Subject: driverless carrier for picked fruit

We run picking crews for fruit growers and build most of our own field equipment. Our pickers lose time walking fruit to the row end. We want a low, driverless, battery-powered carrier robot that does it along the grass alley. Please plan for 50 a year.

It carries 100 kg, loose or in one of our 600 x 400 mm crates, loaded over a rim no higher than 900 mm. Keep it within 950 mm wide and 1,650 mm long, with 70 mm clear underneath. It must turn round inside a 2 m circle at the row end. Empty, it may weigh 110 kg, so that two people can handle it up a ramp.

We need 1.2 m/s on the level and safe work on 10 degree slopes, in rain, mud and wet grass. It should run two hours per charge, out empty and back loaded; allow an average draw of 380 W on the loaded leg. Our vans carry adjustable 36 V, 7 A chargers, and it must use those.

People work all round it. It has to stop before it hurts anyone, ahead or backing, and moving parts must leave fingers the 25 mm of ISO 13854. We want an emergency stop within reach at each end. It must hold on a slope with the power off, yet one person must be able to push it away with a flat battery.

Our crews repair machines in the field, so wheels and drive must come apart with ordinary hand tools.

We aim at 9,000 euros each for materials and bought parts, and can spend about 8,000 euros once on tooling. The work goes to a small welding and sheet-metal shop with two fitters. Its mill takes long work lying flat, but its boring head reaches only 60 mm deep.

---

**What the alley asks for**

I estimate 95 kg empty, so 195 kg or 1,913 N loaded. Three cases govern: turning on the spot on grippy ground, stopping downhill on wet grass, and pushing against something solid.

**Turning inside two metres**

A steered front axle is the obvious layout. With an 813 mm wheelbase and 35° of lock, its turning radius is 813 / tan 35° = 1,160 mm at the middle of the rear axle, so the body needs well over 3 m. Four fixed wheels with the two sides run at different speeds turn about the middle. The farthest corner, on the tail, is then 838 mm out: a 1.7 m circle.

The price is scrubbing. At a grip of 0.8 a side's tyres slip at 0.8 × 1,913 / 2 = 765 N, or 99 N m at a 130 mm wheel radius, so on the level a turn never asks more.

**Two drives and two chains**

Four gearmotors would avoid chains, but the cost aim rules out two more motors, reducers, brakes and drivers. One 750 W motor per side drives a 40:1 hollow-shaft reducer on the front axle. It gives 1.8 × 40 × 0.85 = 61 N m, and 120 at its peak; the reducer bears 90 and 150. Top speed is 100 rpm × π × 0.26 m = 1.36 m/s.

An 08B chain takes the torque to the rear axle. If the rear wheel takes 120 N m alone, the pull is 120 / 0.0366 = 3,280 N, under a fifth of the chain's breaking load.

A 5 mm aluminium arm holds each reducer against a steel lug on the front member. The bolt sits 112 mm ahead of the axle, and 105 mm once the chain is fully taken up, so it carries up to 120 / 0.105 = 1,140 N.

**Axle seats for a short boring head**

Boring across a finished frame is beyond the shop's mill. Each axle therefore has its own pair of 5 mm plates on one side rail, 40 mm over their outer faces. The rail is welded to its plates, laid flat and bored in one set-up. No axle fit spans the frame.

A turned 6061 housing carries two 6005 bearings, 98.5 mm apart. Its bore lies 6.5 mm off the barrel's middle, so turning the housings in their slots lengthens the wheelbase by up to 15 mm to take up the chain, and the axles stay square. Sliding axle blocks would need squaring each time. A scrubbing rear wheel puts about 95 N m on the 25 mm C45 axle, or about 62 N/mm².

**A tube frame with the load over the rear**

Sawn 30 mm square S235 tube suits a welding shop and needs only a jig. Laser-cut 5 mm plates make the lugs, stops and hangers. The cradle's posts stand on the rails at 505 and 855 mm behind the front axle. The standing payload gives about 30 N/mm² at the rail's nut holes.

With the load this far back, it could rear. I take the loaded centre of mass as 442 mm high and 337 mm ahead of the rear axle. Its weight restores 645 N m on the level and 635 on 10°. The drivers hold straight travel to 80 N m a side, which lifts with 160 / 0.13 × 0.442 = 544 N m. A tail bar catches the robot if that fails.

**A bumper that slides wherever it is hit**

The bumper travels 40 mm on two 16 mm rods, 244 mm apart. If both bushes of a rod sat in one 30 mm member, a push at a corner, 390 mm out, would jam it. With the bushes in two members 230 mm apart, the side load at each member is 390 / 230 = 1.7 times the push. At a friction of 0.2 the two resist with 0.68 of the push, so it slides. The bush seats are cut after welding and span 260 mm, beyond the boring head's 60; a long guided reamer or another way to line them up has to be settled first.

Two springs of 0.89 N/mm let a push of 50 N start it in the middle, or about 160 N at a corner, and reach 121 N at the end, or 121 / 0.32 = 380 N at a corner. Whether a leg bears that has to be worked out, and springs or friction reduced if not. Right home, the hoop stays 38 mm from the shell and the closest doubler 26 mm. Switches trip after 3 mm, which leaves 37.

**Stopping on wet grass**

At a grip of 0.3, down 5°, it slows at 9.81 × (0.299 − 0.087) = 2.1 m/s². From 1.4 m/s, with 64 ms until the brakes bite, it stops in 0.56 m. The range finder's stop field is 0.7 m. Something nearer than 2 m slows it to below 0.25 m/s, from which it stops in 31 mm, inside the bumper's travel. Above 5° it is held to 0.8 m/s, and to 0.15 when creeping or backing, from which it stops in 19 mm on 10°. Backing at 0.2 m/s takes 22 mm, against 30 mm of give in the rear safety edge. Side scanners bar tight turns when someone stands alongside.

A safety controller cuts drive torque, contactor and brake coils together. The spring-applied brakes hold 2 × 40 = 80 N m a side before losses; 10° asks 22.

**Two hours from the vans' chargers**

Lithium would save mass, but 110 kg leaves room for lead, and the cost aim decides for it. Three 12 V, 27 Ah batteries weigh 24.6 kg. At this rate of discharge I expect about 740 Wh of their 972. Out empty and back loaded averages about 300 W, so two hours use 600 Wh. Four 14 mm holes under the roof give 6.2 cm² for their gas.

**Skins for 50 a year**

Injection moulds would swallow the tooling money many times over. Hood and fenders are one vacuum forming in 3 mm ASA, with 3° of draft. The camera recesses face forward and would lock on a tool that pulls upward, so printed cups are bonded in. Printed feet carry the shell on rubber mounts. The tub is formed in 3.5 mm HDPE. Trays and decks are folded 5052 aluminium. The wheel rims are spun steel, which needs a chuck and no press tool.

**Leads, assembly and service**

Battery leads are 10 mm² and motor leads 4 mm². Leads pass the equipment plate with their plugs on, and split seals close round them. The bumper's leads hang in a slack loop.

The order is side rails, frame, axles, drives and chains, bumper, equipment plate and rear deck, guard bar, cradle and tail, belly tray, wheels, batteries, tub, shell. For service the shell lifts off after four bolts and three plugs, and the tray drops after eight screws. Four M8 screws free a wheel with its tyre inflated.

**Check against the brief**

- Payload: met standing, 30 N/mm² against the 235 at which S235 yields. Bumps, and a scrubbing wheel's twist on the frame's welds, are still to be calculated before release.
- Crate: met. The tub leaves about 28 mm a side at the floor, but a crate stands on screw heads and corner radii, a few millimetres up.
- Rim height: met, 773 mm at the front.
- Width and length: met, 850 and 1,483 mm.
- Ground clearance: 78 mm under the tray's screw heads on unloaded tyres, so met if the load flattens them by no more than 7 mm; to be measured, and their pressure set to suit.
- Turning circle: met, 1.7 m. Across a 10° slope the lower side carries about 1,143 N, so its tyres slip at 119 N m. The peak of 120 leaves almost nothing over, so that turn is to be tested.
- 10° slopes: climbing asks 22 N m a side plus rolling drag, against 61, and from 0.8 m/s on wet grass it stops in 0.32 m; met by calculation.
- Empty mass: 95 kg by estimate; to be weighed.
- Speed: 1.36 m/s, met on open ground. Between tree rows it is open: slowing to 0.25 m/s at 1 m/s² takes 1.1 s, in which someone walking at 1.6 m/s covers 1.8 m, and fields that wide would take trees for people. Their width and the braking are to be settled together in a real alley.
- Run time: met by estimate with new batteries, 600 of 740 Wh, but only if the way home counts. The computer turns back at 30% charge, after about 1.7 hours. Two hours loaded throughout would need 760 Wh, more than I expect to have. Worn to 80%, the batteries give 592 Wh, so they must be larger or be replaced sooner.
- Chargers: 36 V and a 7 A socket, met. The vans' chargers must be set for sealed lead: 43.2 V at the end of the charge, then 40.8 V, or 2.4 and 2.27 V a cell.
- Rain and mud: the hood is open below, so the units under it are sealed themselves, except the fuse block, which is only covered; to be tested. The isolator behind the hood is specified without a seal and needs one.
- Stopping for people: the distances hold by calculation for someone in the path, and are to be tested. Missed for someone who steps in closer than the stop field, who is still touched. The range finder must therefore also slow it to creeping speed for anyone beside the path ahead, and the side scanners for anyone alongside. How far out they must look has to be worked out and tried with a dummy moved in from the side, and close tree rows may then cost speed.
- Finger gaps: met at hoop and plate. The doublers have 1 mm to spare, to be measured on the first robot. Missed under the shell, where the bumper closes on its end stops. Rubber covers must keep fingers out of these stops, on the rods and at the corners, and leave the 40 mm of travel free, which is to be measured again. How short they fold, and what they add to the springs' 50 to 121 N, has to be worked out. To be measured round the tyres.
- Emergency stops: met, with two at the tail and two at the front. The one on the nose is only 265 mm above the ground, so a standing person has to stoop for it. A stop station like the tail's therefore stands on the front of the hood's roof, with its head 540 + 92 = 632 mm up. Under the 3 mm skin a 2 mm aluminium plate, about nine times as stiff, spreads the blow; how far the roof gives is to be tested.
- Holding unpowered: met, 80 N m a side against 22 on 10°.
- Pushing with a flat battery: a tail lever frees both brakes while it is held up. The effort of turning the motors through 40:1 is to be tested.
- Field repair: met for the wheels. Chain tension needs a hook spanner, and drawing a drive off its axle with hand tools is to be tested. The battery gauge comes out only with the shell off.
- Cost and tooling: not costed, so both limits stay open until quotes are in. Two drives, lead batteries and formed skins serve the aim.

Two doubts remain. I have not cleared the equipment plate and battery holders for a hard kerb blow, and a hard push on a bumper corner may bend the beam where welding has softened it. Both need a strength sum before release, and the beam perhaps a thicker wall.

The model that follows doesn't yet have the slowing for people beside it, the covers on the bumper's stops or a sealed isolator, and all three hold up its release.

design.py (build123d, millimetres) builds the pieces and their assembly, and ends with product, the parts list, where each made piece names the folder of its shop programs. Its other words: bodies: what moves as one, the first standing still; joins: how the copies of a body hold; joints: a tree, each at 0 in the pose drawn; holds_by: the pair that keeps a setting, or hand, or load; stops: copies that meet at the end of a range; couples: gears, screws, belts and cables; rolls: how it runs on the floor; springs: their two ends; cables: drawn only; order: each copy with the way it comes from, and how far; show: about six seconds of the product at work; along: threaded on before the wire is fixed; carries: the load of its use; yearly: how many are made in a year; spec: the ratings, loads, sizes and flows of such a product; drives: what moves each axis; tools: tool points with their payload; unit: two parts of one bought reducer or screw. Part 1 of 4:

FILE: design.py
import functools
import math

from build123d import *

# The robot faces -y, its left is +x, and the front axle lies at y = 0.

# ---- Shell: hood, fenders and apron in one forming
SHELL_WALL, DRAFT, RIM_Z, CREASE = 3, 3, 235, 6
FORM_Z = RIM_Z - 30  # foot of the forming tool
BODY_W, APRON_Y, APRON_BOW, APRON_Z, FENDER_Z = 850, -224, 900, 244, 415
FENDER_REAR, FENDER_EDGE, FENDER_CORNER = 285, 8, 20
FENDER_LINE = [(-260, APRON_Z, 0), (-138, APRON_Z, 30), (-35, FENDER_Z, 100), (85, FENDER_Z, 130), (330, 262, 0)]  # y, z, radius
HOOD_W, HOOD_Z, HOOD_EDGE, HOOD_PIVOT = 516, 540, 34, 590
HOOD_REAR, HOOD_CORNER = 345, 60
HOOD_LINE = [(-218, 195, 0), (-190, 380, 340), (-105, HOOD_Z, 170), (HOOD_PIVOT, HOOD_Z, 0)]  # y, z, radius
VENTS, VENT_D = [(x, z) for z in (255, 500) for x in (-180, 180)], 6  # x, z in the back wall
GAS_VENT_XS, GAS_VENT_D = (-45, -15, 15, 45), 14
COWL_W, COWL_YS, COWL_ZS, COWL_FALL, COWL_WALL = 130, (304, 344), (505, 541), 12, 2.5  # keeps the rain out of them
ARCH_R, ARCH_X = 150, 414  # wheel arches
EYE_X, EYE_Z, EYE_D, EYE_BACK, EYE_DROP = 195, 427, 65, -102, 5
EYE_HOLE, EYE_WALL, CAMERA_D, CAMERA_L, LENS_D = 69.2, 3, 48, 42, 32
BARREL, BARREL_L, BARREL_HOLE = 16, 16, 16.5  # M16 x 1 necks of the small fittings
GAUGE_AT, BUTTON_AT, SOUNDER_AT = (0, 262), (98, 265), (173, 272)  # x, z on the nose
LAMP_X, LAMP_Y, ANTENNA_AT, ANTENNA_LEAD_X = 268, 35, (123, 280), 30
STICK_X, STICK_Z, STICK_SCREWS = 268, 324, [(14, -8), (14, 8)]
LINER_T, LINER_LAP, LINER_YS, LINER_Z, GLUE_LINE = 2, 18, (-134, 283), 222, 0.1  # between wheel wells and electrics
SOUNDER_SCREW = 24
ROOF_STOP_Y, ROOF_STOP_LEAD_X, ROOF_PLATE = 40, -110, (68, 150, 2)  # a stop station that is pressed standing, and the plate that backs the skin under it
MOUNT_X, MOUNT_YS, MOUNT_H, FOOT_W, FOOT_HS, SOLE_Z = 290, (-112, 215), 20, 32, (72, 107), 228

# ---- Tub, cradle and guard bar
TUB_W, TUB_FLANGE, TUB_RIM_R, TUB_CORNER, TUB_FLOOR_R = 780, 31, 45, 85, 46
TUB_L, TUB_Y, TUB_WALL = 580, 680, 3.5
TUB_FLOOR_Z, TUB_DEPTH, TUB_FALL = 508, 248, 3.5  # the rim falls to the rear
TUB_STEPS, TUB_STEP, TUB_RISER, TUB_DRAFT = (86, 134, 178), 4, 10, 3.5
TUB_BOLTS, TUB_DRAINS = (500, 350), [(-120, 130), (120, 130)]
TUB_SLEEVE, TUB_GROWTH = 12, 2  # the tub swells in the sun round steel sleeves
CRADLE, CRADLE_CROSS, CRADLE_WALL, CRADLE_ENDS, CRADLE_BOLT = 25, 20, 1.5, (475, 1022), 32
GUARD_D, GUARD_WALL, GUARD_BEND = 18, 1.5, 36
GUARD_X, GUARD_KNEE_Z, GUARD_TOP_X, GUARD_TOP_Z = 329, 414, 233, 500
FOOT_WIDE, FOOT_HOLE, GUARD_BOLT = 36, 10, 24
SCANNER_W, SCANNER_HS, SCANNER_EAR = 44, (24, 46), 31  # one hangs under each cradle rail and looks along that flank, over the fender

# ---- Tail: a panel behind the tub with all that a picker presses, and the rear safety edge
TAIL_W, TAIL_DEEP, TAIL_Y, TAIL_Z, TAIL_WEB, TAIL_T = 760, 74, 1027, 630, 48, 2
TAIL_SCREW_ZS, TAIL_FITTING_Z = (592, 613), 604  # in the front web and in the rear one
STOP_X, STOP_WAY_X, RESET_X, TAIL_SONAR_X, TAIL_JUNCTION_X, TAIL_JUNCTION_EAR = 340, 225, 170, 290, 60, 52
STOP_BOX, STOP_BOX_HS, STOP_BOX_WALL, STOP_BOX_FIX = 68, (27, 53), 2.5, (40, 54)
LEVER_X, LEVER_H, LEVER_FOOT, LEVER_ARM, LEVER_LIFT = -170, 18, 4, 30, 25  # frees both brakes while it is held up
LEVER_SCREWS, BOWDEN, BOWDEN_APART = [(-20, 17), (45, -17)], 5, 8
TAIL_BAR_L, TAIL_BAR_Y, TAIL_BAR_Z, TAIL_EDGE_SCREWS = 740, 1070, 122, (-345, -115, 115, 345)  # the edge leads all that is rigid above it by 73
TAIL_EDGE_L, TAIL_EDGE_H, TAIL_EDGE_DEEP, TAIL_RAIL_DEEP, TAIL_RAIL_T = 800, 25, 60, 14, 2  # it trips within 10 mm and gives 30 more
HANGER_LAP, HANGER_DEEP = 43, (34, 22)  # at the rail and at the bar

# ---- Bumper, about the middle of its hoop. Pushed right home, hoop, plate and doublers leave fingers the 25 mm to the shell that ISO 13854 asks
BUMPER_Y, BOW, PIPE, PIPE_WALL = -312, 1000, 20, 2
HOOP_Z, HOOP_SWEEP, HOOP_STRAIGHT = 255, 18.2, 30
HOOP_BEND = 45  # the least that the tube bears
BEAM, BEAM_Z, BEAM_SWEEP, BEAM_END = 25, 175, 21.2, 31
LOW_RAIL_Z, LOW_RAIL_SWEEP = 134, 21.8
FACE_R, FACE_T, FACE_SWEEP, FACE_Z = BOW - PIPE / 2, 3, 13.8, 116
OPENING_W, OPENING_H, OPENING_R, OPENING_Z, SLOT_ANGLE = 140, 36, 6, 209, 18.1
BRACKET_BACK, BRACKET_SWEEP, BRACKET_TOP, BRACKET_TOE = 10, 4.2, 228, 43  # behind the side slots
PRINT_SWELL = 0.05  # a printed wall comes out this much proud
EDGE_H, EDGE_DEEP = 22, 13
SONAR_X, SONAR_Y, SONAR_Z, SONAR_BOSS, SONAR_HOLE = 305, -249, 204, 17, 18.5  # they look straight ahead of the tyres
SLOT_SCREW_AT, INSERT_SCREW_X, INSERT_BACK, INSERT_FLANGE_Y = (0, 50), 50, 52, 18
INSERT_TONGUE = 46  # it runs on under the shell's rim, so that no finger gets behind the insert
ROD_X, BOSS_Y, BOSS_SPIGOT = 122, -297, 18
ROD_D, ROD_PLAY, BUMPER_TRAVEL, ROD_THREAD = 16, 0.5, 40, 20
BOSS_COLLAR, BOSS_SEAT, BOSS_SOCKET, BOSS_D, SEAT_D = 12, 49, 47, 22, 30
DOUBLER = (50, 80)  # a wedge that seats a boss square to its rod, and spreads its moment to beam and hoop
HORN_Y, HORN_PAD = -150, 20  # the frame stops the bumper near its corners too, back under the shell
SWITCH_X, SWITCH_L, SWITCH_GAP, FLAG_T, STOP_WASHER_T = 90, 50, 1, 2, 2  # a switch beside each rod drops out after 3 mm of travel
BUSH_D, BUSH_FLANGE, BUSH_TIGHT, BUSH_L = 20, 3, 0.09, 34
CIRCLIP_Z, CIRCLIP_T, GROOVE_D, GROOVE_W = 30.5, 1.2, 19, 1.3  # DIN 471, 20 x 1.2
SPRING_D, SPRING_WIRE, SPRING_COILS, SPRING_FREE = 29, 2, 8, 103  # both together: 50 N out, 120 N home

# ---- Running gear
TRACK, TYRE_D, TYRE_W = 730, 260, 85
AXLE_Z = TYRE_D / 2
PITCH, TEETH, LINKS, ROLLER, LINK_H = 12.7, 18, 146, 8.51, 11.81  # chain 08B-1
WHEELBASE = (LINKS - TEETH) / 2 * PITCH
CHAIN_R = PITCH / 2 / math.sin(math.pi / TEETH)
BEAD_D, BEAD_W, RIM_T, RIM_LIP, VALVE_Z, VALVE_TURN = 100, 55, 1.5, 11, 9, 20  # seat of a 3.00-4 tyre
HUB_L, HUB_D, HUB_FLANGE_D, HUB_FLANGE, HUB_PILOT, HUB_PILOT_L, WHEEL_PCD = 54, 44, 88, 14, 40, 9, 70
SHAFT, SHAFT_PLAY, COLLAR_D, THREAD_D, THREAD_L, RELIEF_D, RELIEF_L = 25, 0.01, 32, 16, 30, 13, 4.15  # 25 h7
KEY_W, KEY_H, KEY_DEEP, KEY_TOP, SHORT_KEY, LONG_KEY = 8, 7, 4, 15.8, 25, 40  # DIN 6885
SPROCKET_T, SPROCKET_L, SPROCKET_HUB = 7.2, 28, 56
REDUCER_X, REDUCER_W, REDUCER_H, REDUCER_BOLTS, RATIO = 124, 76, 90, 64, 40
MOTOR_Y, MOTOR_D, MOTOR_L, MOTOR_FLANGE, MOTOR_PCD, BRAKE_L, ENCODER_L = 112, 80, 120, 86, 100, 32, 22
MOTOR_STACK = (24, 96)  # of its laminations, from the flange
MOTOR_EXITS = (103, 128, 163)  # phase, brake and encoder leads, from the flange
YOKE_Z, YOKE_ARM, YOKE_SWING, ANCHOR_Z = 144, 74, 10, 180  # the brake's hand release, from the motor's flange
AXLE_BORE = (12, 120)  # lightens a rear axle, and ends short of its outer bearing
END_FLOAT, END_THREAD = 1, 18  # of the washer that keeps a reducer on its axle
GUIDE_L, GUIDE_W, GUIDE_H, GUIDE_RIDGE, GUIDE_RAMP, GUIDE_SCREWS = 700, 20, 7, (7, 2), 20, (-280, 0, 280)  # carries a chain's lower run on its rollers
TORQUE_PIN = (-112, 30)  # from the front axle

# ---- Axle housing: both bearings in one bore, 6.5 off the middle of its barrel, so that turning it tensions the chain and the axle stays square
ECCENTRIC, ECCENTRIC_SET, ECCENTRIC_SLOT = 6.5, 30, 40  # set 30 degrees from plumb; the slots reach 40 either way
HOUSING_D, HOUSING_PLAY, HOUSING_END, HOUSING_BORE = 70, 0.1, 56, 43.5
HOUSING_FLANGE_D, HOUSING_FLANGE, HOUSING_PCD, HOUSING_SLOT = 98, 6, 85, 6.6
BEARING_XS, BEARING_D, BEARING_RIM, BEARING_W = (294, 195.5), 47, 32, 12  # two 6005-2RS
SEAT_TIGHT, JOURNAL_TIGHT, SEAL_W, SEAL_GAP = 0.01, 0.008, 7, 1  # 47 M7, 25 k5, shaft seal 32 x 47 x 7
WAIST_D, WAIST_ZS = 62, (-33, -6)  # the barrel bears only in its two plates
AXLE_GROOVE_D = 23.9  # DIN 471, 25 x 1.2

# ---- Frame and its sheet metal
TUBE, TUBE_WALL, RAIL_X, FRAME_Z, FRAME_FRONT, FRAME_REAR = 30, 2, 250, 200, -170, 915
CROSS_YS, CROSS_WALL, OUTRIGGER_L = (FRAME_FRONT + TUBE / 2, 75, 365, 885), 1.5, 110
PLATE_T, PLATE_RS, PLATE_TOP_Z, PLATE_TOP_W = 5, (50, 44), 204, 70  # outer and inner bearing plates
SKIN, CLEARANCE, TRAY_X, TRAY_TAB = 1.5, 80, 238.5, 50
TRAY_YS, FLOOR_YS, DECK_YS = (-105, 170, 445, 720), (-130, 130, 320), (405, 680)  # screws in the rails
FENCE_X, FENCE_Y, FENCE_L, FENCE_H, FENCE_FOOT, FENCE_SCREWS = 171.5, 330, 280, 96, 26, 200  # chain guards
FLOOR_T, DECK_X, DECK_SKIRT = 2, 273.5, 29
PLUG_TIGHT = 0.06
RIVET_NUTS = {4: (6, 7, 10.5), 6: (9, 11, 14), 8: (11, 13, 17)}  # hole, head, length

# ---- Electrics
BATTERY, BATTERY_XS, BATTERY_POSTS, PAD_T = (125, 166, 175), (-125, 0, 125), (42, 65), 2
TIE_X, TIE_L, BAR_W, BAR_H, STOP, STOP_LS, STOP_SCREW = 215, 210, 32, 20, 20, (260, 130), 20
BATTERY_PLAY = 3  # to each stop; 4 mm foam fills it
BOX, BOX_Y, BOX_MOUNTS, BOX_WALL, BOX_FLANGE, BOX_LID, BOX_CORNER = (260, 120, 55), -95, (284, 70), 2, 3, 11, 7
SPREADER, HEAT_PAD_T = (64, 58), 1  # under the computer, on the box's floor
BOX_SOCKETS, SOCKET_H = {"safety": (-1, 20), "bumper": (-1, -20), "drivers": (1, -20), "hood": (1, 20)}, 30  # side, y; each has another coding
BOARD, BOARD_X, BOARD_HOLES, BOARD_H = (100, 80, 1.6), 54, (90, 70), 8
BOARD_PLUGS = {"safety": (-39, 20), "bumper": (-39, -20), "drivers": (39, -20), "computer": (36, 20)}
UNIT_Y, UNIT_SCREWS, UNIT_FOOT = 245, 100, 3
DRIVER_X, FUSE_X, CONTACTOR_X, SAFETY_X, CONVERTER_X = 205, 82, 35, -15, -70
DRIVER_H, FUSE_H, CONTACTOR_H, SAFETY_H, CONVERTER_H = 32, 30, 75, 56, 28
SAFETY_COLUMN, SAFETY_ROWS = 16, (-34, -17, 0, 17, 34)  # the safety controller's fifteen sockets
MODULE, MODULE_Y, MODULE_EAR, CUTOFF_X, TILT_X = (56, 26, 22), 320, 34, -115, 145  # battery cut-off and tilt sensor
FUSE_MAIN, FUSE_BLADES = -9, 11  # the two rows of the fuse block
ISOLATOR_X, ISOLATOR_Y, ISOLATOR_STUD, SOCKET_X = 70, 440, 14, 0
MOTOR_WAY, POWER_WAY, SIGNAL_WAY = (128, 222), (70, 325), (-15, 325)  # holes in the equipment plate that pass plugs and lugs
DECK_WAY, DECK_CLIP_YS = (-140, 845), (680, 460)  # of the leads to the tail
JUNCTION_Y, JUNCTION, MODEM_AT, MODEM = 120, (120, 50, 24), (120, 45), (70, 40, 18)
GROMMET, LEAD_GROMMET, ROOF_BUSH = (12, 8, 2, 1.5), (6, 3, 3, 1), (12, 6, 3, 1.5)  # hole, bore, panel, lip
PLATE_ENTRY, DECK_ENTRY = (35, FLOOR_T), (20, SKIN)  # hole and panel of the split seals that close round the leads
BRAKE_LEAD, ENCODER_LEAD = (-4, 9, 4), (8, 3, 5)  # x, y and diameter of a lead in its seal
MOTOR_LEADS = [(REDUCER_X - MOTOR_WAY[0], MOTOR_Y + MOTOR_EXITS[0] - MOTOR_WAY[1], 10), BRAKE_LEAD, ENCODER_LEAD]
POWER_LEADS, CHARGE_LEADS, SWITCH_LEADS, TAIL_LEAD = [(6, 0, 7), (-6, 0, 7)], [(9, 3, 3.5), (9, -3, 3.5)], [(2, -9, 4), (-5, -9, 4)], (-4, 6, 6)
INHIBIT_LEAD = (3, 11, 3)  # from the charge socket
DECK_LEADS = [(-3, 3.2, BOWDEN), (-3, -3.2, BOWDEN), (4, 0, 6)]
CLIP_X, CLIP_YS, CLIP_H = 190, (-158, -138), 8

# ---- Places that follow from the sizes
SIDES = (1, -1)
WHEELS = [(side, y) for y in (0, WHEELBASE) for side in SIDES]
FRAME_TOP, FRAME_LOW = FRAME_Z + TUBE / 2, FRAME_Z - TUBE / 2
RAIL_IN, RAIL_OUT = RAIL_X - TUBE / 2, RAIL_X + TUBE / 2
FLOOR_Z, DECK_Z = FRAME_TOP + FLOOR_T, FRAME_TOP + SKIN
HOUSING_X, COLLAR_X, AXLE_GROOVE_X = RAIL_OUT + PLATE_T, BEARING_XS[0] + BEARING_W, BEARING_XS[1] - GROOVE_W
HUB_X = TRACK / 2 - RIM_T + HUB_PILOT_L - HUB_L
CHAIN_X = AXLE_GROOVE_X - SPROCKET_T / 2
SPROCKET_KEY_X = CHAIN_X + SPROCKET_T / 2 - SPROCKET_L / 2
SEAT_END = HUB_X + HUB_L - 5
HUB_KEY_X = (HUB_X + SEAT_END) / 2
AXLE_END = SEAT_END + THREAD_L
FRONT_AXLE_X = REDUCER_X - REDUCER_W / 2 - 2 - END_FLOAT
REAR_AXLE_X = SPROCKET_KEY_X - SPROCKET_L / 2 - 3
FRONT_KEYS = [(REDUCER_X, LONG_KEY), (SPROCKET_KEY_X, SHORT_KEY), (HUB_KEY_X, LONG_KEY)]
BOSS_L = FRAME_FRONT - BUSH_FLANGE - BUMPER_TRAVEL - BOSS_Y
SPRING_L = BOSS_L - BOSS_SEAT + BUMPER_TRAVEL
ROD_END = CROSS_YS[1] + TUBE / 2 + BUSH_FLANGE
ROD_L = ROD_END - BOSS_Y - BOSS_SOCKET
BRACKET_R = FACE_R - BRACKET_BACK
POST_YS = (TUB_Y - TUB_BOLTS[1] / 2, TUB_Y + TUB_BOLTS[1] / 2)
CRADLE_BOLT_YS = (POST_YS[0] + CRADLE_BOLT, POST_YS[1] - CRADLE_BOLT)
POST_L = TUB_FLOOR_Z - CRADLE - DECK_Z - PLATE_T
CRADLE_Y, CRADLE_L = sum(CRADLE_ENDS) / 2, CRADLE_ENDS[1] - CRADLE_ENDS[0]
TAIL_FRONT, TAIL_REAR, TAIL_UNDER = TAIL_Y - TAIL_DEEP / 2, TAIL_Y + TAIL_DEEP / 2, TAIL_Z - TAIL_T
TAIL_POST_L = TAIL_UNDER - TAIL_T - TUB_FLOOR_Z
TAIL_POST_Z = TUB_FLOOR_Z + TAIL_POST_L / 2
BATTERY_Y, BATTERY_TOP = CROSS_YS[1], FLOOR_Z + PAD_T + BATTERY[2]
UNIT_XS = (DRIVER_X, -DRIVER_X, FUSE_X, CONTACTOR_X, SAFETY_X, CONVERTER_X)
UNIT_HOLES = [(x, UNIT_Y + way * UNIT_SCREWS / 2) for x in UNIT_XS for way in SIDES] + [(x + side * MODULE_EAR, MODULE_Y) for x in (CUTOFF_X, TILT_X) for side in SIDES]
SCANNER_YS = [TUB_Y + way * SCANNER_EAR for way in SIDES]
STOPS = [(Pos(0, BATTERY_Y) * Rot(0, 0, turn) * Pos(0, reach + BATTERY_PLAY), length) for length, reach, turns in zip(STOP_LS, (BATTERY[1] / 2, 1.5 * BATTERY[0] - 1), ((0, 180), (90, 270))) for turn in turns]
STOP_HOLES = [tuple((place * Pos(side * (length / 2 - STOP_SCREW), 12)).position)[:2] for place, length in STOPS for side in SIDES]
FENCE_HOLES = [(side * (FENCE_X - FENCE_FOOT + 9), FENCE_Y + way * FENCE_SCREWS / 2) for side in SIDES for way in SIDES]
GUIDE_HOLES = [(side * CHAIN_X, WHEELBASE / 2 + y) for side in SIDES for y in GUIDE_SCREWS]
BOX_FEET = [(side * BOX_MOUNTS[0] / 2, way * BOX_MOUNTS[1] / 2) for side in SIDES for way in SIDES]
BOARD_SCREWS = [(side * BOARD_HOLES[0] / 2, way * BOARD_HOLES[1] / 2) for side in SIDES for way in SIDES]
BOX_BOSSES = [(side * BOARD_X + x, y) for side in SIDES for x, y in BOARD_SCREWS]
PLATE_WAYS = [*[(side * MOTOR_WAY[0], MOTOR_WAY[1]) for side in SIDES], POWER_WAY, SIGNAL_WAY]
UP, DOWN, FRONT, REAR = (0, 0, 1), (0, 0, -1), (0, -1, 0), (0, 1, 0)
ON_FLOOR = (Align.CENTER, Align.CENTER, Align.MIN)
CUT = Mode.SUBTRACT


# ================================================================ features and places
def sin(degrees):
    return math.sin(math.radians(degrees))


def cos(degrees):
    return math.cos(math.radians(degrees))


def tan(degrees):
    return math.tan(math.radians(degrees))


def at(x, y, z, way=UP):
    """A place whose z points that way."""
    return Plane((x, y, z), x_dir=(0, 0, 1) if abs(way[0]) == 1 else (1, 0, 0), z_dir=way).location


def on_axle(side, y, x, way=1):
    """A place on an axle, z outward (or inward), x up along the keys."""
    return at(side * x, y, AXLE_Z, (side * way, 0, 0))


def upright(x, y, z):
    """The place of a plate that stands along the robot, its thickness toward +x."""
    return Plane((x, y, z), x_dir=REAR, z_dir=(1, 0, 0)).location


def disc(d, z0, z1, mode=Mode.ADD, spots=((0, 0),)):
    with Locations(*[(x, y, z0) for x, y in spots]):
        Cylinder(d / 2, z1 - z0, align=ON_FLOOR, mode=mode)


def block(x0, x1, y0, y1, z0, z1, mode=Mode.ADD):
    with Locations(((x0 + x1) / 2, (y0 + y1) / 2, (z0 + z1) / 2)):
        Box(abs(x1 - x0), abs(y1 - y0), abs(z1 - z0), mode=mode)


def bore(d, depth, *places):
    """Holes that start at these places and run along their z."""
    with Locations(*places):
        Cylinder(d / 2, depth, align=ON_FLOOR, mode=CUT)


def outline(points, plane=Plane.XZ):
    with BuildSketch(plane) as sketch:
        with BuildLine():
            Polyline(*points, close=True)
        make_face()
    return sketch.sketch


def hexagon(across, z):
    with BuildSketch(Plane.XY.offset(z)) as sketch:
        RegularPolygon(across / 2, 6, major_radius=False)
    return sketch.sketch


def rounded(w, l, r, z=0):
    with BuildSketch(Plane.XY.offset(z)) as sketch:
        RectangleRounded(w, l, r)
    return sketch.sketch


def rounded_line(corners, inset=0):
    """A line through corners (u, v, radius), moved to its right by inset, with its two ends."""
    points = [Vector(u, v) for u, v, _ in corners]
    ways = [(b - a).normalized() for a, b in zip(points, points[1:])]
    right = [Vector(w.Y, -w.X) * inset for w in ways]
    with BuildLine() as line:
        last = points[0] + right[0]
        for k in range(1, len(points) - 1):
            reach = corners[k][2] * tan(ways[k - 1].get_angle(ways[k]) / 2)
            start, end = points[k] - ways[k - 1] * reach + right[k - 1], points[k] + ways[k] * reach + right[k]
            if (start - last).length > 1e-6:
                Line(last, start)
            TangentArc(start, end, tangent=ways[k - 1])
            last = end
        if (points[-1] + right[-1] - last).length > 1e-6:
            Line(last, points[-1] + right[-1])
    return line.wire(), points[0] + right[0], points[-1] + right[-1]


def folded(points, t, plane):
    """The section of a sheet that lies to the right of these points, bent at an inside radius of its thickness."""
    lefts = [(b[0] - a[0]) * (c[1] - b[1]) > (b[1] - a[1]) * (c[0] - b[0]) for a, b, c in zip(points, points[1:], points[2:])]
    corners = [(*p, r) for p, r in zip(points, [0, *(t if left else 2 * t for left in lefts), 0])]
    (near, a, b), (far, c, d) = rounded_line(corners), rounded_line(corners, t)
    with BuildSketch(plane) as sketch:
        with BuildLine():
            add([near, far])
            Line(a, c)
            Line(b, d)
        make_face()
    return sketch.sketch


def fold_x(points, t, x0, x1):
    """Adds a folded section (y, z) that runs along x."""
    extrude(folded(points, t, Plane.YZ.offset(x0)), x1 - x0, dir=(1, 0, 0))


def fold_y(points, t, y0, y1):
    """Adds a folded section (x, z) that runs along y."""
    extrude(folded(points, t, Plane.XZ.offset(-y0)), y1 - y0, dir=REAR)


def box_section(size, wall, plane):
    with BuildSketch(plane) as sketch:
        RectangleRounded(size, size, 2 * wall)
        RectangleRounded(size - 2 * wall, size - 2 * wall, wall, mode=CUT)
    return sketch.sketch


def pipe_section(d, wall, path):
    with BuildSketch(Plane(path @ 0, z_dir=path % 0)) as sketch:
        Circle(d / 2)
        Circle(d / 2 - wall, mode=CUT)
    return sketch.sketch


def drill(holes):
    """Drills holes (point, way, diameter, depth, countersink or 0)."""
    for point, way, d, depth, sink in holes:
        place = Plane(Vector(point), z_dir=way).location
        bore(d, depth + 2, place * Pos(0, 0, -2))
        if sink:
            with Locations(place):
                Cone(sink / 2, 0, sink / 2, align=ON_FLOOR, mode=CUT)


def rivet_hole(point, way, thread):
    return point, way, RIVET_NUTS[thread][0], 3, RIVET_NUTS[thread][1]


# ================================================================ shell
def shoulder_edges(form):
    """The edges where a form's drafted walls meet its top."""
    walls = [f for f in form.faces() if abs(f.normal_at().Z - sin(DRAFT)) < 1e-3]
    tops = [e for f in form.faces() if f not in walls and f.center().Z > FORM_Z + 1 for e in f.edges()]
    return [e for f in walls for e in f.edges() if e in tops]


@functools.cache
def fender_form(inset):
    spread = (RIM_Z - FORM_Z) * tan(DRAFT) - inset
    line, first, last = rounded_line(FENDER_LINE, inset)
    with BuildPart() as form:
        with BuildSketch(Plane.XY.offset(FORM_Z)) as plan:
            with Locations((0, APRON_Y + APRON_BOW)):
                Circle(APRON_BOW + spread)
            with Locations((0, FENDER_REAR + spread)):
                Rectangle(BODY_W + 2 * spread, APRON_BOW, align=(Align.CENTER, Align.MAX), mode=Mode.INTERSECT)
            fillet(plan.vertices(), FENDER_CORNER + spread)
        extrude(amount=FENDER_Z - FORM_Z + 10, taper=DRAFT)
        with BuildSketch(Plane.YZ):
            with BuildLine():
                add(line)
                Polyline(last, (last.X, FORM_Z), (first.X, FORM_Z), first)
            make_face()
        extrude(amount=BODY_W, both=True, mode=Mode.INTERSECT)
        fillet(shoulder_edges(form.part), FENDER_EDGE - inset)
    return form.part


@functools.cache
def hood_form(inset):
    spread = (RIM_Z - FORM_Z) * tan(DRAFT) - inset
    line, first, last = rounded_line(HOOD_LINE, inset)
    with BuildPart() as form:
        with BuildSketch(Plane.YZ):
            with BuildLine():
                add(line)
                Polyline(last, (HOOD_PIVOT, first.Y), first)
            make_face()
        revolve(axis=Axis((0, HOOD_PIVOT, 0), UP))
        with BuildSketch(Plane.XY.offset(FORM_Z)):
            with Locations((0, HOOD_REAR + spread)):
                RectangleRounded(HOOD_W + 2 * spread, 800, HOOD_CORNER + spread, align=(Align.CENTER, Align.MAX))
        extrude(amount=HOOD_Z - FORM_Z + 10, taper=DRAFT, mode=Mode.INTERSECT)
        fillet(shoulder_edges(form.part), HOOD_EDGE - inset)
    return form.part


@functools.cache
def shell_form(inset):
    """The body's skin, or the face that lies inset below it."""
    hood, fenders = hood_form(inset), fender_form(inset)
    with BuildPart() as form:
        add([hood, fenders])
        fillet([e for e in new_edges(hood, fenders, combined=form.part) if e.center().Z > FORM_Z + 10], CREASE + inset)
    return form.part


def on_nose(x, z):
    """A place on the hood's lower front, z outward."""
    (y0, z0, _), (y1, z1, _) = HOOD_LINE[:2]
    lean = math.degrees(math.atan2(y1 - y0, z1 - z0))
    r = HOOD_PIVOT - y0 - (z - z0) * tan(lean)
    return Pos(0, HOOD_PIVOT) * Rot(0, 0, math.degrees(math.asin(x / r))) * Pos(0, -r, z) * Rot(90 - lean, 0, 0)


FENDER_SLOPE = math.degrees(math.atan2(FENDER_Z - APRON_Z, FENDER_LINE[2][0] - FENDER_LINE[1][0]))
STICK = Pos(STICK_X, FENDER_LINE[1][0] + (STICK_Z - APRON_Z) / tan(FENDER_SLOPE), STICK_Z) * Rot(FENDER_SLOPE, 0, 0)
NOSE_FITTINGS = GAUGE, BUTTON, SOUNDER = [on_nose(*spot) for spot in (GAUGE_AT, BUTTON_AT, SOUNDER_AT)]
LAMPS = [Pos(side * LAMP_X, LAMP_Y, FENDER_Z) for side in SIDES]
ANTENNA = Pos(*ANTENNA_AT, HOOD_Z)
EYES = [at(side * EYE_X, EYE_BACK, EYE_Z, (0, -cos(DRAFT), -sin(DRAFT))) for side in SIDES]  # square to the hood's back wall
CAMERAS = [eye * Pos(0, -EYE_DROP) for eye in EYES]
VENT_PLACES = [at(x, HOOD_REAR - (z - RIM_Z) * tan(DRAFT), z, (0, cos(DRAFT), sin(DRAFT))) for x, z in VENTS]
SHOULDER = Vector(0, HOOD_REAR - (HOOD_Z - HOOD_EDGE - RIM_Z) * tan(DRAFT) - HOOD_EDGE / cos(DRAFT), HOOD_Z - HOOD_EDGE)  # the middle of the hood's rear rounding
GAS_VENTS = [at(x, SHOULDER.Y, SHOULDER.Z, (0, 1, 1)) * Pos(0, 0, HOOD_EDGE) for x in GAS_VENT_XS]
COVER_SCREWS = [on_nose(SOUNDER_AT[0] + side * SOUNDER_SCREW, SOUNDER_AT[1]) for side in SIDES]
ANTENNA_WAY = Pos(ANTENNA_LEAD_X, ANTENNA_AT[1], HOOD_Z)
STOP_BOX_SCREWS = [(side * STOP_BOX_FIX[0] / 2, side * STOP_BOX_FIX[1] / 2) for side in SIDES]
ROOF_STOP = Pos(0, ROOF_STOP_Y, HOOD_Z) * Rot(0, 0, -90)  # its gland faces the robot's right
ROOF_STOP_WAY = Pos(ROOF_STOP_LEAD_X, ROOF_STOP_Y, HOOD_Z)
LINER_WAY = (LAMP_Y - 2, FENDER_Z - 36)  # y, z
SHELL_HOLES = [(place.position, -Plane(place).z_dir, d, SHELL_WALL + 2, 0) for place, d in [
    *[(place, BARREL_HOLE) for place in (*NOSE_FITTINGS, *LAMPS, ANTENNA)],
    (ROOF_STOP_WAY, ROOF_BUSH[0]), *[(ROOF_STOP * Pos(*spot), 4.5) for spot in STOP_BOX_SCREWS],
    (ANTENNA_WAY, LEAD_GROMMET[0]), *[(place, 3.4) for place in COVER_SCREWS], (STICK, 5), *[(STICK * Pos(*spot), 3.4) for spot in STICK_SCREWS],
    *[(place, VENT_D) for place in VENT_PLACES], *[(place, GAS_VENT_D) for place in GAS_VENTS]]]


def make_shell():
    with BuildPart() as shell:
        add(shell_form(0))
        split(bisect_by=Plane.XY.offset(RIM_Z))
        add(shell_form(SHELL_WALL), mode=CUT)
        bore(2 * ARCH_R, 20, *[on_axle(side, 0, ARCH_X) for side in SIDES])
        bore(EYE_HOLE, 80, *EYES)
        drill(SHELL_HOLES)
    return shell.part


def break_rim(part):
    """Blunts the edges where an upright ring meets the hood's curve."""
    walls = [f for f in part.faces().filter_by(GeomType.CYLINDER) if abs(f.normal_at().Z) < 1e-6]
    chamfer([e for f in walls for e in f.edges().filter_by(GeomType.BSPLINE)], 0.6)


@functools.cache
def make_left_eye_cup():
    """A recess that ends flush with the skin; its collar is bonded to the inside."""
    to_cup = EYES[0].inverse()
    with BuildPart() as collar:
        disc(EYE_HOLE + 8, -EYE_WALL, 80)
        add(to_cup * hood_form(SHELL_WALL), mode=Mode.INTERSECT)
        break_rim(collar)
        disc(EYE_D + 2, 0, 80, CUT)
    with BuildPart() as cup:
        disc(EYE_HOLE - 0.4, -EYE_WALL, 80)
        add(to_cup * hood_form(0), mode=Mode.INTERSECT)
        disc(EYE_D, 0, 80, CUT)
        break_rim(cup)
        add(collar.part)
        disc(BARREL_HOLE, -EYE_WALL, 0, CUT, [(0, -EYE_DROP)])
    return cup.part


def make_right_eye_cup():
    with BuildPart() as cup:
        add(make_left_eye_cup())
        mirror(about=Plane.YZ, mode=Mode.REPLACE)
    return cup.part


def shell_foot(y, high):
    """A block bonded under a fender, with a hole for a brass insert."""
    with BuildPart() as foot:
        extrude(rounded(FOOT_W, FOOT_W, 5), high)
        add(Pos(-MOUNT_X, -y, -SOLE_Z) * fender_form(SHELL_WALL), mode=Mode.INTERSECT)
        disc(7, 0, 21, CUT)
    return foot.part


def make_front_foot():
    return shell_foot(MOUNT_YS[0], FOOT_HS[0])


def make_rear_foot():
    return shell_foot(MOUNT_YS[1], FOOT_HS[1])


def make_wheel_well_liner():
    """Carries the hood's side wall down to the equipment plate, and keeps the tyre's spray off the electrics."""
    line, first, last = rounded_line(FENDER_LINE, -LINER_LAP)
    with BuildPart() as liner:
        with BuildSketch() as side:
            with BuildLine():
                add(line)
                Polyline(last, (last.X, LINER_Z), (first.X, LINER_Z), first)
            make_face()
            with Locations((LINER_YS[0], LINER_Z)):
                Rectangle(LINER_YS[1] - LINER_YS[0], FENDER_Z, align=Align.MIN, mode=Mode.INTERSECT)
            fillet(side.vertices().group_by(Axis.X)[0] + side.vertices().group_by(Axis.X)[-1], 6)
        extrude(amount=LINER_T, dir=UP)
        disc(GROMMET[0], 0, LINER_T, CUT, [LINER_WAY])
    return liner.part


def make_vent_cowl():
    """About the middle of the hood's rear rounding, to which it is bonded. It is open below."""
    (front, rear), (low, top) = [y - SHOULDER.Y for y in COWL_YS], [z - SHOULDER.Z for z in COWL_ZS]
    eave, t = top - (rear - front) * tan(COWL_FALL), COWL_WALL
    with BuildPart() as cowl:
        extrude(outline([(front, low), (rear, low), (rear, eave), (front, top)], Plane.YZ), COWL_W / 2, both=True)
        fillet(cowl.edges().filter_by(Axis.X).group_by(Axis.Y)[-1].sort_by(Axis.Z)[-1], 2 * t)
        extrude(outline([(front, low), (rear - t, low), (rear - t, eave - t), (front, top - t)], Plane.YZ), COWL_W / 2 - 2 * t, both=True, mode=CUT)
        add(Pos(-SHOULDER) * hood_form(0), mode=CUT)
    return cowl.part


def make_sounder_cover():
    with BuildPart() as cover:
        extrude(rounded(56, 32, 12, -3), 16)
        with Locations(*[(30 * cos(a), 16 * sin(a), -3) for a in (0, 52, 90, 128, 180, 232, 270, 308)]):
            Cylinder(10, 16, align=ON_FLOOR)
        add(SOUNDER.inverse() * hood_form(0), mode=CUT)
        disc(28, -3, 9, CUT)
        bore(2.3, 10, *[SOUNDER.inverse() * place * Pos(0, 0, -1) for place in COVER_SCREWS])
        block(-5, 5, -30, 0, -3, 5, CUT)  # the sound leaves downward
    return cover.part


def make_roof_stop_plate():
    """Lies under the hood's skin and spreads a blow on the stop button."""
    with BuildPart() as plate:
        extrude(rounded(*ROOF_PLATE[:2], 8), ROOF_PLATE[2])
        disc(4.5, 0, ROOF_PLATE[2], CUT, STOP_BOX_SCREWS)
    return plate.part


# ================================================================ tub, cradle and guard bar
TUB_FLOOR = Pos(0, 0, -TUB_DEPTH) * Rot(TUB_FALL, 0, 0)  # in the tub's coordinates, whose z = 0 is the rim's top
TUB_BOLT_SPOTS = [(side * TUB_BOLTS[0] / 2, way * TUB_BOLTS[1] / 2) for side in SIDES for way in SIDES]
TUB_HOLES = [((TUB_FLOOR * Pos(*spot)).position, Plane(TUB_FLOOR).z_dir, d, TUB_WALL + 2, 0)
             for spots, d in ((TUB_BOLT_SPOTS, TUB_SLEEVE + 2 * TUB_GROWTH), (TUB_DRAINS, 9)) for spot in spots]


@functools.cache
def tub_form(inset, margin):
    """The tub's outside, or the face that lies inset inside it, under a slab that stands margin beyond the rim."""
    shift = inset * TUB_STEP / TUB_RISER / 2
    rows = [(-5, 0)]
    for k, depth in enumerate(TUB_STEPS):
        rows += [(depth - shift, k), (depth - shift + TUB_RISER, k + 1)]
    rows.append((TUB_DEPTH + 30, len(TUB_STEPS)))
    with BuildPart() as form:
        for depth, steps in rows:
            step_in = depth * tan(TUB_DRAFT) + steps * TUB_STEP + inset
            with BuildSketch(Plane.XY.offset(-depth)):
                RectangleRounded(TUB_W - 2 * (TUB_FLANGE + step_in), TUB_L - 2 * (TUB_FLANGE + step_in), TUB_CORNER - step_in)
        loft(ruled=True)
        split(bisect_by=Plane(TUB_FLOOR).offset(inset))
        fillet(form.faces().sort_by(Axis.Z)[0].edges(), TUB_FLOOR_R - inset)
        block(-TUB_W / 2 - margin, TUB_W / 2 + margin, -TUB_L / 2 - margin, TUB_L / 2 + margin, inset - TUB_WALL, 20 + inset)
        under_rim = form.faces().filter_by(Plane.XY).sort_by(Axis.Z)[0]
        fillet(under_rim.inner_wires()[0].edges(), 5 + inset)
    return form.part


def make_tub():
    with BuildPart() as tub:
        add(tub_form(0, 10))
        add(tub_form(TUB_WALL, 20), mode=CUT)
        extrude(rounded(TUB_W, TUB_L, TUB_RIM_R, 5), -2 * TUB_DEPTH, mode=Mode.INTERSECT)
        drill(TUB_HOLES)
    return tub.part


def square_tube(size, wall, length, holes=()):
    """A sawn tube along x, about its middle."""
    with BuildPart() as tube:
        extrude(box_section(size, wall, Plane.YZ), length / 2, both=True)
        drill(holes)
    return tube.part


CRADLE_RAIL = CRADLE, CRADLE_WALL, CRADLE_L, [
    *[rivet_hole((y - CRADLE_Y, 0, CRADLE / 2), DOWN, 8) for y in POST_YS], *[rivet_hole((y - CRADLE_Y, 0, -CRADLE / 2), UP, 4) for y in SCANNER_YS]]
CRADLE_BAR = CRADLE_CROSS, CRADLE_WALL, TUB_BOLTS[0] - CRADLE, []
CRADLE_POST = CRADLE, CRADLE_WALL, POST_L, []


def make_cradle_rail():
    return square_tube(*CRADLE_RAIL)


def make_cradle_bar():
    return square_tube(*CRADLE_BAR)


def make_cradle_post():
    return square_tube(*CRADLE_POST)


def make_cradle_foot():
    with BuildPart() as foot:
        with Locations((0, CRADLE_BOLT / 2 - 2)):
            add(extrude(rounded(FOOT_WIDE, CRADLE_BOLT + 32, 5), PLATE_T, mode=Mode.PRIVATE))
        disc(FOOT_HOLE, 0, PLATE_T, CUT, [(0, CRADLE_BOLT)])
        disc(6, 0, PLATE_T, CUT)  # vents and drains the post
    return foot.part


def make_guard_foot():
    with BuildPart() as foot:
        extrude(rounded(2 * GUARD_BOLT + 26, FOOT_WIDE, 8), PLATE_T)
        disc(FOOT_HOLE, 0, PLATE_T, CUT, [(side * GUARD_BOLT, 0) for side in SIDES])
        disc(6, 0, PLATE_T, CUT)  # vents the bar
    return foot.part


def guard_path():
    half = [(GUARD_X, FRAME_TOP + PLATE_T, 0), (GUARD_X, GUARD_KNEE_Z, GUARD_BEND), (GUARD_TOP_X, GUARD_TOP_Z, GUARD_BEND)]
    return Plane.XZ * rounded_line([*half, *[(-x, z, r) for x, z, r in half[::-1]]])[0]


def make_guard_bar():
    path = guard_path()
    with BuildPart() as bar:
        sweep(pipe_section(GUARD_D, GUARD_WALL, path), path)
    return bar.part


# ================================================================ tail
TAIL_POST = CRADLE, CRADLE_WALL, TAIL_POST_L, [rivet_hole((z - TAIL_POST_Z, -CRADLE / 2, 0), REAR, 6) for z in TAIL_SCREW_ZS]
TAIL_BAR = CRADLE, CRADLE_WALL, TAIL_BAR_L, [((x, CRADLE / 2, 0), FRONT, 3.4, 3, 0) for x in TAIL_EDGE_SCREWS]
STOP_SPOTS = [Pos(side * STOP_X, 0) * Rot(0, 0, -90 * side) for side in SIDES]  # their glands face each other
STOP_FIXINGS = [tuple((place * Pos(*spot)).position)[:2] for place in STOP_SPOTS for spot in STOP_BOX_SCREWS]
LEVER_FIXINGS = [(LEVER_X + x, y) for x, y in LEVER_SCREWS]
JUNCTION_FIXINGS = [(TAIL_JUNCTION_X + side * TAIL_JUNCTION_EAR, 0) for side in SIDES]


def make_tail_post():
    return square_tube(*TAIL_POST)


def make_tail_bar():
    return square_tube(*TAIL_BAR)


def make_tail_panel():
    """A tray with closed ends, open below; z = 0 is the underside of its top."""
    t, half, low, fittings = TAIL_T, TAIL_DEEP / 2, TAIL_T - TAIL_WEB, TAIL_FITTING_Z - TAIL_UNDER
    with BuildPart() as panel:
        fold_x([(-half, low), (-half, t), (half, t), (half, low)], t, 2 * t - TAIL_W / 2, TAIL_W / 2 - 2 * t)
        fold_y([(-TAIL_W / 2, low), (-TAIL_W / 2, t), (TAIL_W / 2, t), (TAIL_W / 2, low)], t, 2 * t - half, half - 2 * t)
        fillet(panel.edges().group_by(Axis.Z)[0].filter_by(lambda e: e.length < 2 * t), 6)
        disc(4.5, 0, t, CUT, STOP_FIXINGS + LEVER_FIXINGS + JUNCTION_FIXINGS)
        disc(GROMMET[0], 0, t, CUT, [(side * STOP_WAY_X, 0) for side in SIDES])
        disc(30, 0, t, CUT, [(LEVER_X + LEVER_ARM, 0)])  # well clear of the Bowden sleeves, which are seated in the lever's foot
        bore(7, t, *[at(side * RAIL_X, -half, z - TAIL_UNDER, REAR) for side in SIDES for z in TAIL_SCREW_ZS])
        bore(SONAR_HOLE, t, *[at(side * TAIL_SONAR_X, half, fittings, FRONT) for side in SIDES])
        bore(BARREL_HOLE, t, at(RESET_X, half, fittings, FRONT))
    return panel.part


def make_tail_hanger():
    """About the rear lower edge of a side rail, whose outer wall it laps. The bar that it carries also catches the robot if it rears."""
    reach, drop, top, (root, tip) = TAIL_BAR_Y - CRADLE / 2 - FRAME_REAR, TAIL_BAR_Z - FRAME_LOW, PLATE_TOP_Z - FRAME_LOW, HANGER_DEEP
    with BuildPart() as hanger:
        extrude(outline([(-HANGER_LAP, top), (-HANGER_LAP, 0), (-5, -root), (reach, drop - tip / 2), (reach, drop + tip / 2), (3, -1), (-4, top)], Plane.XY), PLATE_T)
    return hanger.part


# ================================================================ bumper
def bowed(angle, z, r=BOW):
    """A place on the bumper's curve: x along it, y up, z forward."""
    return Pos(0, BOW) * Rot(0, 0, angle) * Pos(0, -r, z) * Rot(90, 0, 0)


def bow_angle(x, r=FACE_R - FACE_T / 2):
    return math.degrees(math.asin(x / r))


def hoop_path():
    leg = BEAM_Z + BEAM / 2 - HOOP_Z
    out = [(0, 0), (HOOP_STRAIGHT, 0), (HOOP_STRAIGHT + HOOP_BEND, -HOOP_BEND), (HOOP_STRAIGHT + HOOP_BEND, leg)]
    right, left = [[(bowed(side * HOOP_SWEEP, HOOP_Z) * Pos(side * u, v)).position for u, v in out] for side in (-1, 1)]
    with BuildLine() as path:
        Line(right[3], right[2])
        TangentArc(right[2], right[1], tangent=UP)
        Line(right[1], right[0])
        ThreePointArc(right[0], bowed(0, HOOP_Z).position, left[0])
        Line(left[0], left[1])
        TangentArc(left[1], left[2], tangent=left[1] - left[0])
        Line(left[2], left[3])
    return path.wire()


def beam_end(side):
    return bowed(side * BEAM_SWEEP, BEAM_Z, FACE_R + BEAM / 2) * Pos(side * BEAM_END, 0) * Rot(0, side * 90, 0)


def beam_path():
    start, middle, end = [bowed(k * BEAM_SWEEP, BEAM_Z, FACE_R + BEAM / 2).position for k in (-1, 0, 1)]
    with BuildLine() as path:
        Line(beam_end(-1).position, start)
        ThreePointArc(start, middle, end)
        Line(end, beam_end(1).position)
    return path.wire()


def low_rail_path():
    """Rolled in a sloping plane, so that its ends rise to the beam."""
    ends = [bowed(side * LOW_RAIL_SWEEP, BEAM_Z - BEAM / 2 - PIPE / 2).position for side in (-1, 1)]
    with BuildLine() as path:
        ThreePointArc(ends[0], bowed(0, LOW_RAIL_Z).position, ends[1])
    return path.wire()

def make_bumper_hoop():
    path = hoop_path()
    with BuildPart() as hoop:
        sweep(pipe_section(PIPE, PIPE_WALL, path), path)
    return hoop.part


SLOT_SCREWS = [bowed(side * (SLOT_ANGLE + bow_angle(along)), BEAM_Z, FACE_R) for side in SIDES for along in SLOT_SCREW_AT]
INSERT_PILOTS = [((side * INSERT_SCREW_X, bowed(bow_angle(INSERT_SCREW_X, FACE_R - FACE_T), 0, FACE_R - FACE_T).position.Y, BEAM_Z), FRONT, 3.4, FACE_T + 3, 0) for side in SIDES]
BEAM_HOLES = [
    *[rivet_hole(place.position, Plane(place).z_dir, 4) for place in SLOT_SCREWS], *INSERT_PILOTS,  # the pilots go through plate and beam together
    ((0, BOW - FACE_R, BEAM_Z), FRONT, 6, BEAM + 1, 0)]  # the safety edge's lead passes here


def make_bumper_beam():
    with BuildPart() as beam:
        sweep(box_section(BEAM, PIPE_WALL, Plane(beam_end(-1))), beam_path())
        drill(BEAM_HOLES)
    return beam.part


def make_low_rail():
    path = low_rail_path()
    with BuildPart() as rail:
        sweep(pipe_section(PIPE, PIPE_WALL, path), path)
    return rail.part


def rolled_sheet(r, half_angle, z0, z1, t=FACE_T, middle=0):
    """Adds a wall that follows the bumper's curve, its front at radius r."""
    section = outline([(0, z0), (t, z0), (t, z1), (0, z1)], Plane.YZ)
    revolve(Pos(0, BOW) * Rot(0, 0, middle - half_angle) * Pos(0, -r) * section, Axis((0, BOW, 0), UP), 2 * half_angle)


FACE_HOLES = [*[(side * ROD_X, FRAME_Z, BOSS_SPIGOT + 0.6) for side in SIDES], (0, BEAM_Z, 6.6)]  # x, z, d


def make_bumper_plate():
    with BuildPart() as plate:
        rolled_sheet(FACE_R, FACE_SWEEP, FACE_Z, HOOP_Z)
        extrude(bowed(0, OPENING_Z) * rounded(OPENING_W, OPENING_H, OPENING_R), -25, mode=CUT)
        for x, z, d in FACE_HOLES:
            bore(d, 10, bowed(bow_angle(x), z, FACE_R - 6))
        drill(INSERT_PILOTS)
    return plate.part


DOUBLER_EDGES = [BUMPER_Y + BOW - math.sqrt((FACE_R - FACE_T) ** 2 - (ROD_X + side * DOUBLER[0] / 2) ** 2) for side in SIDES]  # they lie on the plate's hollow back
DOUBLER_T = BOSS_Y + BOSS_COLLAR - sum(DOUBLER_EDGES) / 2
DOUBLER_MITRE = math.degrees(math.atan2(DOUBLER_EDGES[0] - DOUBLER_EDGES[1], DOUBLER[0]))
DOUBLER_HOLE = (0, 0, 0), UP, BOSS_SPIGOT + 0.5, DOUBLER_T + 3, 0


def make_boss_doubler():
    """z = 0 is the square face on which the boss's collar seats; it thins toward +x."""
    half = DOUBLER[0] / 2
    with BuildPart() as doubler:
        extrude(outline([(-half, 0), (half, 0), *[(side * half, DOUBLER_T - side * half * tan(DOUBLER_MITRE)) for side in SIDES]]), DOUBLER[1] / 2, both=True)
        drill([DOUBLER_HOLE])
    return doubler.part


@functools.cache
def make_left_sensor_bracket():
    """Closes a side slot from behind. Its foot lies on the beam, and has the pad that meets the frame's horn."""
    low, high, pad_x, pad_y = BEAM_Z - BEAM / 2, BEAM_Z + BEAM / 2, RAIL_OUT + PLATE_T / 2, HORN_Y - BUMPER_TRAVEL - BUMPER_Y
    sonar, pad_root = at(SONAR_X, SONAR_Y - BUMPER_Y, SONAR_Z, REAR), BOW - math.sqrt(BRACKET_R ** 2 - (pad_x - HORN_PAD / 2) ** 2)
    with BuildPart() as bracket:
        rolled_sheet(BRACKET_R, BRACKET_SWEEP, low, BRACKET_TOP, middle=SLOT_ANGLE)
        rolled_sheet(FACE_R - PRINT_SWELL, BRACKET_SWEEP - 0.4, low, high, BRACKET_BACK + 1, SLOT_ANGLE)
        block(0, pad_x, 0, BRACKET_TOE, low, high, CUT)  # squares off the foot's inner corner
        block(pad_x - HORN_PAD / 2, pad_x + HORN_PAD / 2, pad_root, pad_y, low, low + HORN_PAD)
        with Locations(sonar):
            Cylinder(SONAR_HOLE / 2 + 5.5, SONAR_BOSS, align=ON_FLOOR)
        root = bracket.edges(Select.LAST).filter_by(GeomType.BSPLINE).filter_by(lambda e: abs((e @ 0.5 - Vector(0, BOW, (e @ 0.5).Z)).length - BRACKET_R + FACE_T) < 0.01)
        fillet(root, 2)
        bore(SONAR_HOLE, SONAR_BOSS, sonar)
        bore(4.5, BRACKET_BACK + FACE_T + 2, *[place * Pos(0, 0, -BRACKET_BACK - FACE_T - 1) for place in SLOT_SCREWS[:2]])
    return bracket.part


def make_right_sensor_bracket():
    with BuildPart() as bracket:
        add(make_left_sensor_bracket())
        mirror(about=Plane.YZ, mode=Mode.REPLACE)
    return bracket.part


def make_sensor_insert():
    """Holds the range finder behind the opening. Its back lies on z = 0, and z points forward."""
    w, h, low = OPENING_W + 8, OPENING_H + 8, BEAM_Z - OPENING_Z
    with BuildPart() as insert:
        extrude(rounded(w, h, OPENING_R + 4), INSERT_BACK)
        block(-w / 2, w / 2, 0, h / 2, 0, INSERT_BACK)
        block(-w / 2, w / 2, OPENING_H / 2, h / 2, -INSERT_TONGUE, 0)
        with Locations((0, low + 2, INSERT_BACK - INSERT_FLANGE_Y)):
            Box(2 * INSERT_SCREW_X + 20, 25, INSERT_FLANGE_Y, align=ON_FLOOR)
        with Locations(Location((0, 0, INSERT_BACK - BOW), (90, 0, 0))):
            Cylinder(FACE_R - FACE_T - 0.1, 200, mode=Mode.INTERSECT)
        extrude(rounded(OPENING_W, OPENING_H, OPENING_R, 4), INSERT_BACK, mode=CUT)
        disc(3.4, 0, 4, CUT, [(-45, 0), (45, 0)])
        disc(10, 0, 4, CUT)
        disc(4.5, 0, INSERT_BACK, CUT, [(side * INSERT_SCREW_X, low) for side in SIDES])
        disc(6, 0, INSERT_BACK, CUT, [(0, low)])
    return insert.part


BOSS_PROFILE = [(BOSS_SPIGOT / 2 - 0.5, 0), (BOSS_SPIGOT / 2, 0.5), (BOSS_SPIGOT / 2, BOSS_COLLAR), (SEAT_D / 2, BOSS_COLLAR),
                (SEAT_D / 2, BOSS_SEAT), (BOSS_D / 2, BOSS_SEAT), (BOSS_D / 2, BOSS_L - 1), (BOSS_D / 2 - 1, BOSS_L)]
BOSS_BORE = ROD_D + 0.1


def make_rod_boss():
    """Seats the spring, holds the rod, and ends the bumper's travel on the front bush."""
    with BuildPart() as boss:
        revolve(outline([(0, 0), *BOSS_PROFILE, (0, BOSS_L)]), Axis.Z)
        disc(9, 0, BOSS_L, CUT)
        disc(BOSS_BORE, BOSS_SOCKET, BOSS_L, CUT)
        with Locations((0, 0, BOSS_L - 0.5)):
            Cone(BOSS_BORE / 2, BOSS_BORE / 2 + 0.5, 0.5, align=ON_FLOOR, mode=CUT)
    return boss.part


def make_guide_rod():
    with BuildPart() as rod:
        disc(ROD_D, 0, ROD_L)
        chamfer(rod.edges().filter_by(GeomType.CIRCLE), 1)
        for end in (at(0, 0, 0), at(0, 0, ROD_L, DOWN)):
            bore(8, ROD_THREAD, end)
            bore(6.8, ROD_THREAD + 5, end)
    return rod.part


BUSH_R = (BUSH_D + BUSH_TIGHT) / 2
BUSH_PROFILE = [(SEAT_D / 2, -BUSH_FLANGE), (SEAT_D / 2, 0), (BUSH_R, 0), (BUSH_R, BUSH_L - 0.6), (BUSH_R - 0.6, BUSH_L)]


def make_guide_bush():
    """Pressed into its cross member; a circlip keeps it there when the acetal has crept."""
    with BuildPart() as bush:
        revolve(outline([(0, -BUSH_FLANGE), *BUSH_PROFILE, (0, BUSH_L)]), Axis.Z)
        disc(ROD_D + ROD_PLAY, -BUSH_FLANGE, BUSH_L, CUT)
        add(make_ring(GROOVE_D, SEAT_D, CIRCLIP_Z, CIRCLIP_Z + GROOVE_W), mode=CUT)
    return bush.part


def make_switch_flag():
    """About its rod. It covers the switch only while the bumper stands right out."""
    with BuildPart() as flag:
        with BuildSketch():
            with Locations(((SWITCH_X - ROD_X) / 2, 0)):
                SlotCenterToCenter(ROD_X - SWITCH_X, 24)
        extrude(amount=FLAG_T)
        disc(8.4, 0, FLAG_T, CUT)
    return flag.part


def make_bumper_spring():
    with BuildPart() as spring:
        disc(SPRING_D, 0, SPRING_L)
        disc(SPRING_D - 2 * SPRING_WIRE, 0, SPRING_L, CUT)
    return spring.part


# ================================================================ frame
RAIL_Y = (FRAME_FRONT + FRAME_REAR) / 2
ROD_HOLES = [((side * ROD_X, -TUBE / 2, 0), REAR, BUSH_D, TUBE + 1, 0) for side in SIDES]
SIDE_RAIL = TUBE, TUBE_WALL, FRAME_REAR - FRAME_FRONT, [
    *[rivet_hole((y - RAIL_Y, 0, TUBE / 2), DOWN, 6) for y in FLOOR_YS + DECK_YS],
    *[rivet_hole((y - RAIL_Y, 0, TUBE / 2), DOWN, 8) for y in CRADLE_BOLT_YS],
    *[rivet_hole((y - RAIL_Y, 0, -TUBE / 2), UP, 6) for y in TRAY_YS]]
FRONT_MEMBER = TUBE, TUBE_WALL, 2 * RAIL_IN, ROD_HOLES
BATTERY_MEMBER = TUBE, CROSS_WALL, 2 * RAIL_IN, [
    *ROD_HOLES, *[((side * SWITCH_X, -TUBE / 2, 0), REAR, 12.5, TUBE + 1, 0) for side in SIDES], *[rivet_hole((side * TIE_X, 0, TUBE / 2), DOWN, 6) for side in SIDES]]
CROSS_MEMBER = TUBE, CROSS_WALL, 2 * RAIL_IN, []
OUTRIGGER_X = RAIL_OUT + OUTRIGGER_L / 2
OUTRIGGER = TUBE, TUBE_WALL, OUTRIGGER_L, [rivet_hole((GUARD_X + way * GUARD_BOLT - OUTRIGGER_X, 0, TUBE / 2), DOWN, 8) for way in SIDES]


def make_side_rail():
    return square_tube(*SIDE_RAIL)


def make_front_member():
    return square_tube(*FRONT_MEMBER)


def make_battery_member():
    return square_tube(*BATTERY_MEMBER)


def make_cross_member():
    return square_tube(*CROSS_MEMBER)


def make_outrigger():
    return square_tube(*OUTRIGGER)


HOUSING_Z, HOUSING_SHIFT = AXLE_Z + ECCENTRIC * cos(ECCENTRIC_SET), ECCENTRIC * sin(ECCENTRIC_SET)
HOUSING_YS = {0: -HOUSING_SHIFT, WHEELBASE: WHEELBASE + HOUSING_SHIFT}  # a new chain has both axles turned toward each other
TAKE_UP = 2 * ECCENTRIC * sin(ECCENTRIC_SLOT)
HOUSING_BOLT_TURNS = range(0, 360, 120)  # from the top
PLATE_BORE, PLATE_TAPS = HOUSING_D + HOUSING_PLAY, [(HOUSING_PCD / 2 * sin(a), HOUSING_PCD / 2 * cos(a)) for a in HOUSING_BOLT_TURNS]


def bored_plate(r, bore_d=PLATE_BORE):
    """About its bore. The two plates of an axle are bored in one line on their side rail; it narrows to leave the torch room at the cross members."""
    top, half = PLATE_TOP_Z - HOUSING_Z, PLATE_TOP_W / 2
    lean = math.degrees(math.atan2(top, half) - math.acos(r / math.hypot(top, half)))
    with BuildPart() as plate:
        with BuildSketch() as side:
            add(outline([(r * cos(lean), r * sin(lean)), (half, top), (-half, top), (-r * cos(lean), r * sin(lean))], Plane.XY))
            fillet(side.vertices().group_by(Axis.Y)[-1], 8)
            Circle(r)
        extrude(amount=PLATE_T)
        disc(bore_d, 0, PLATE_T, CUT)
    return plate.part


def make_bearing_plate():
    with BuildPart() as plate:
        add(bored_plate(PLATE_RS[0]))
        disc(6, 0, PLATE_T, CUT, PLATE_TAPS)
    return plate.part


def make_inner_bearing_plate():
    return bored_plate(PLATE_RS[1])
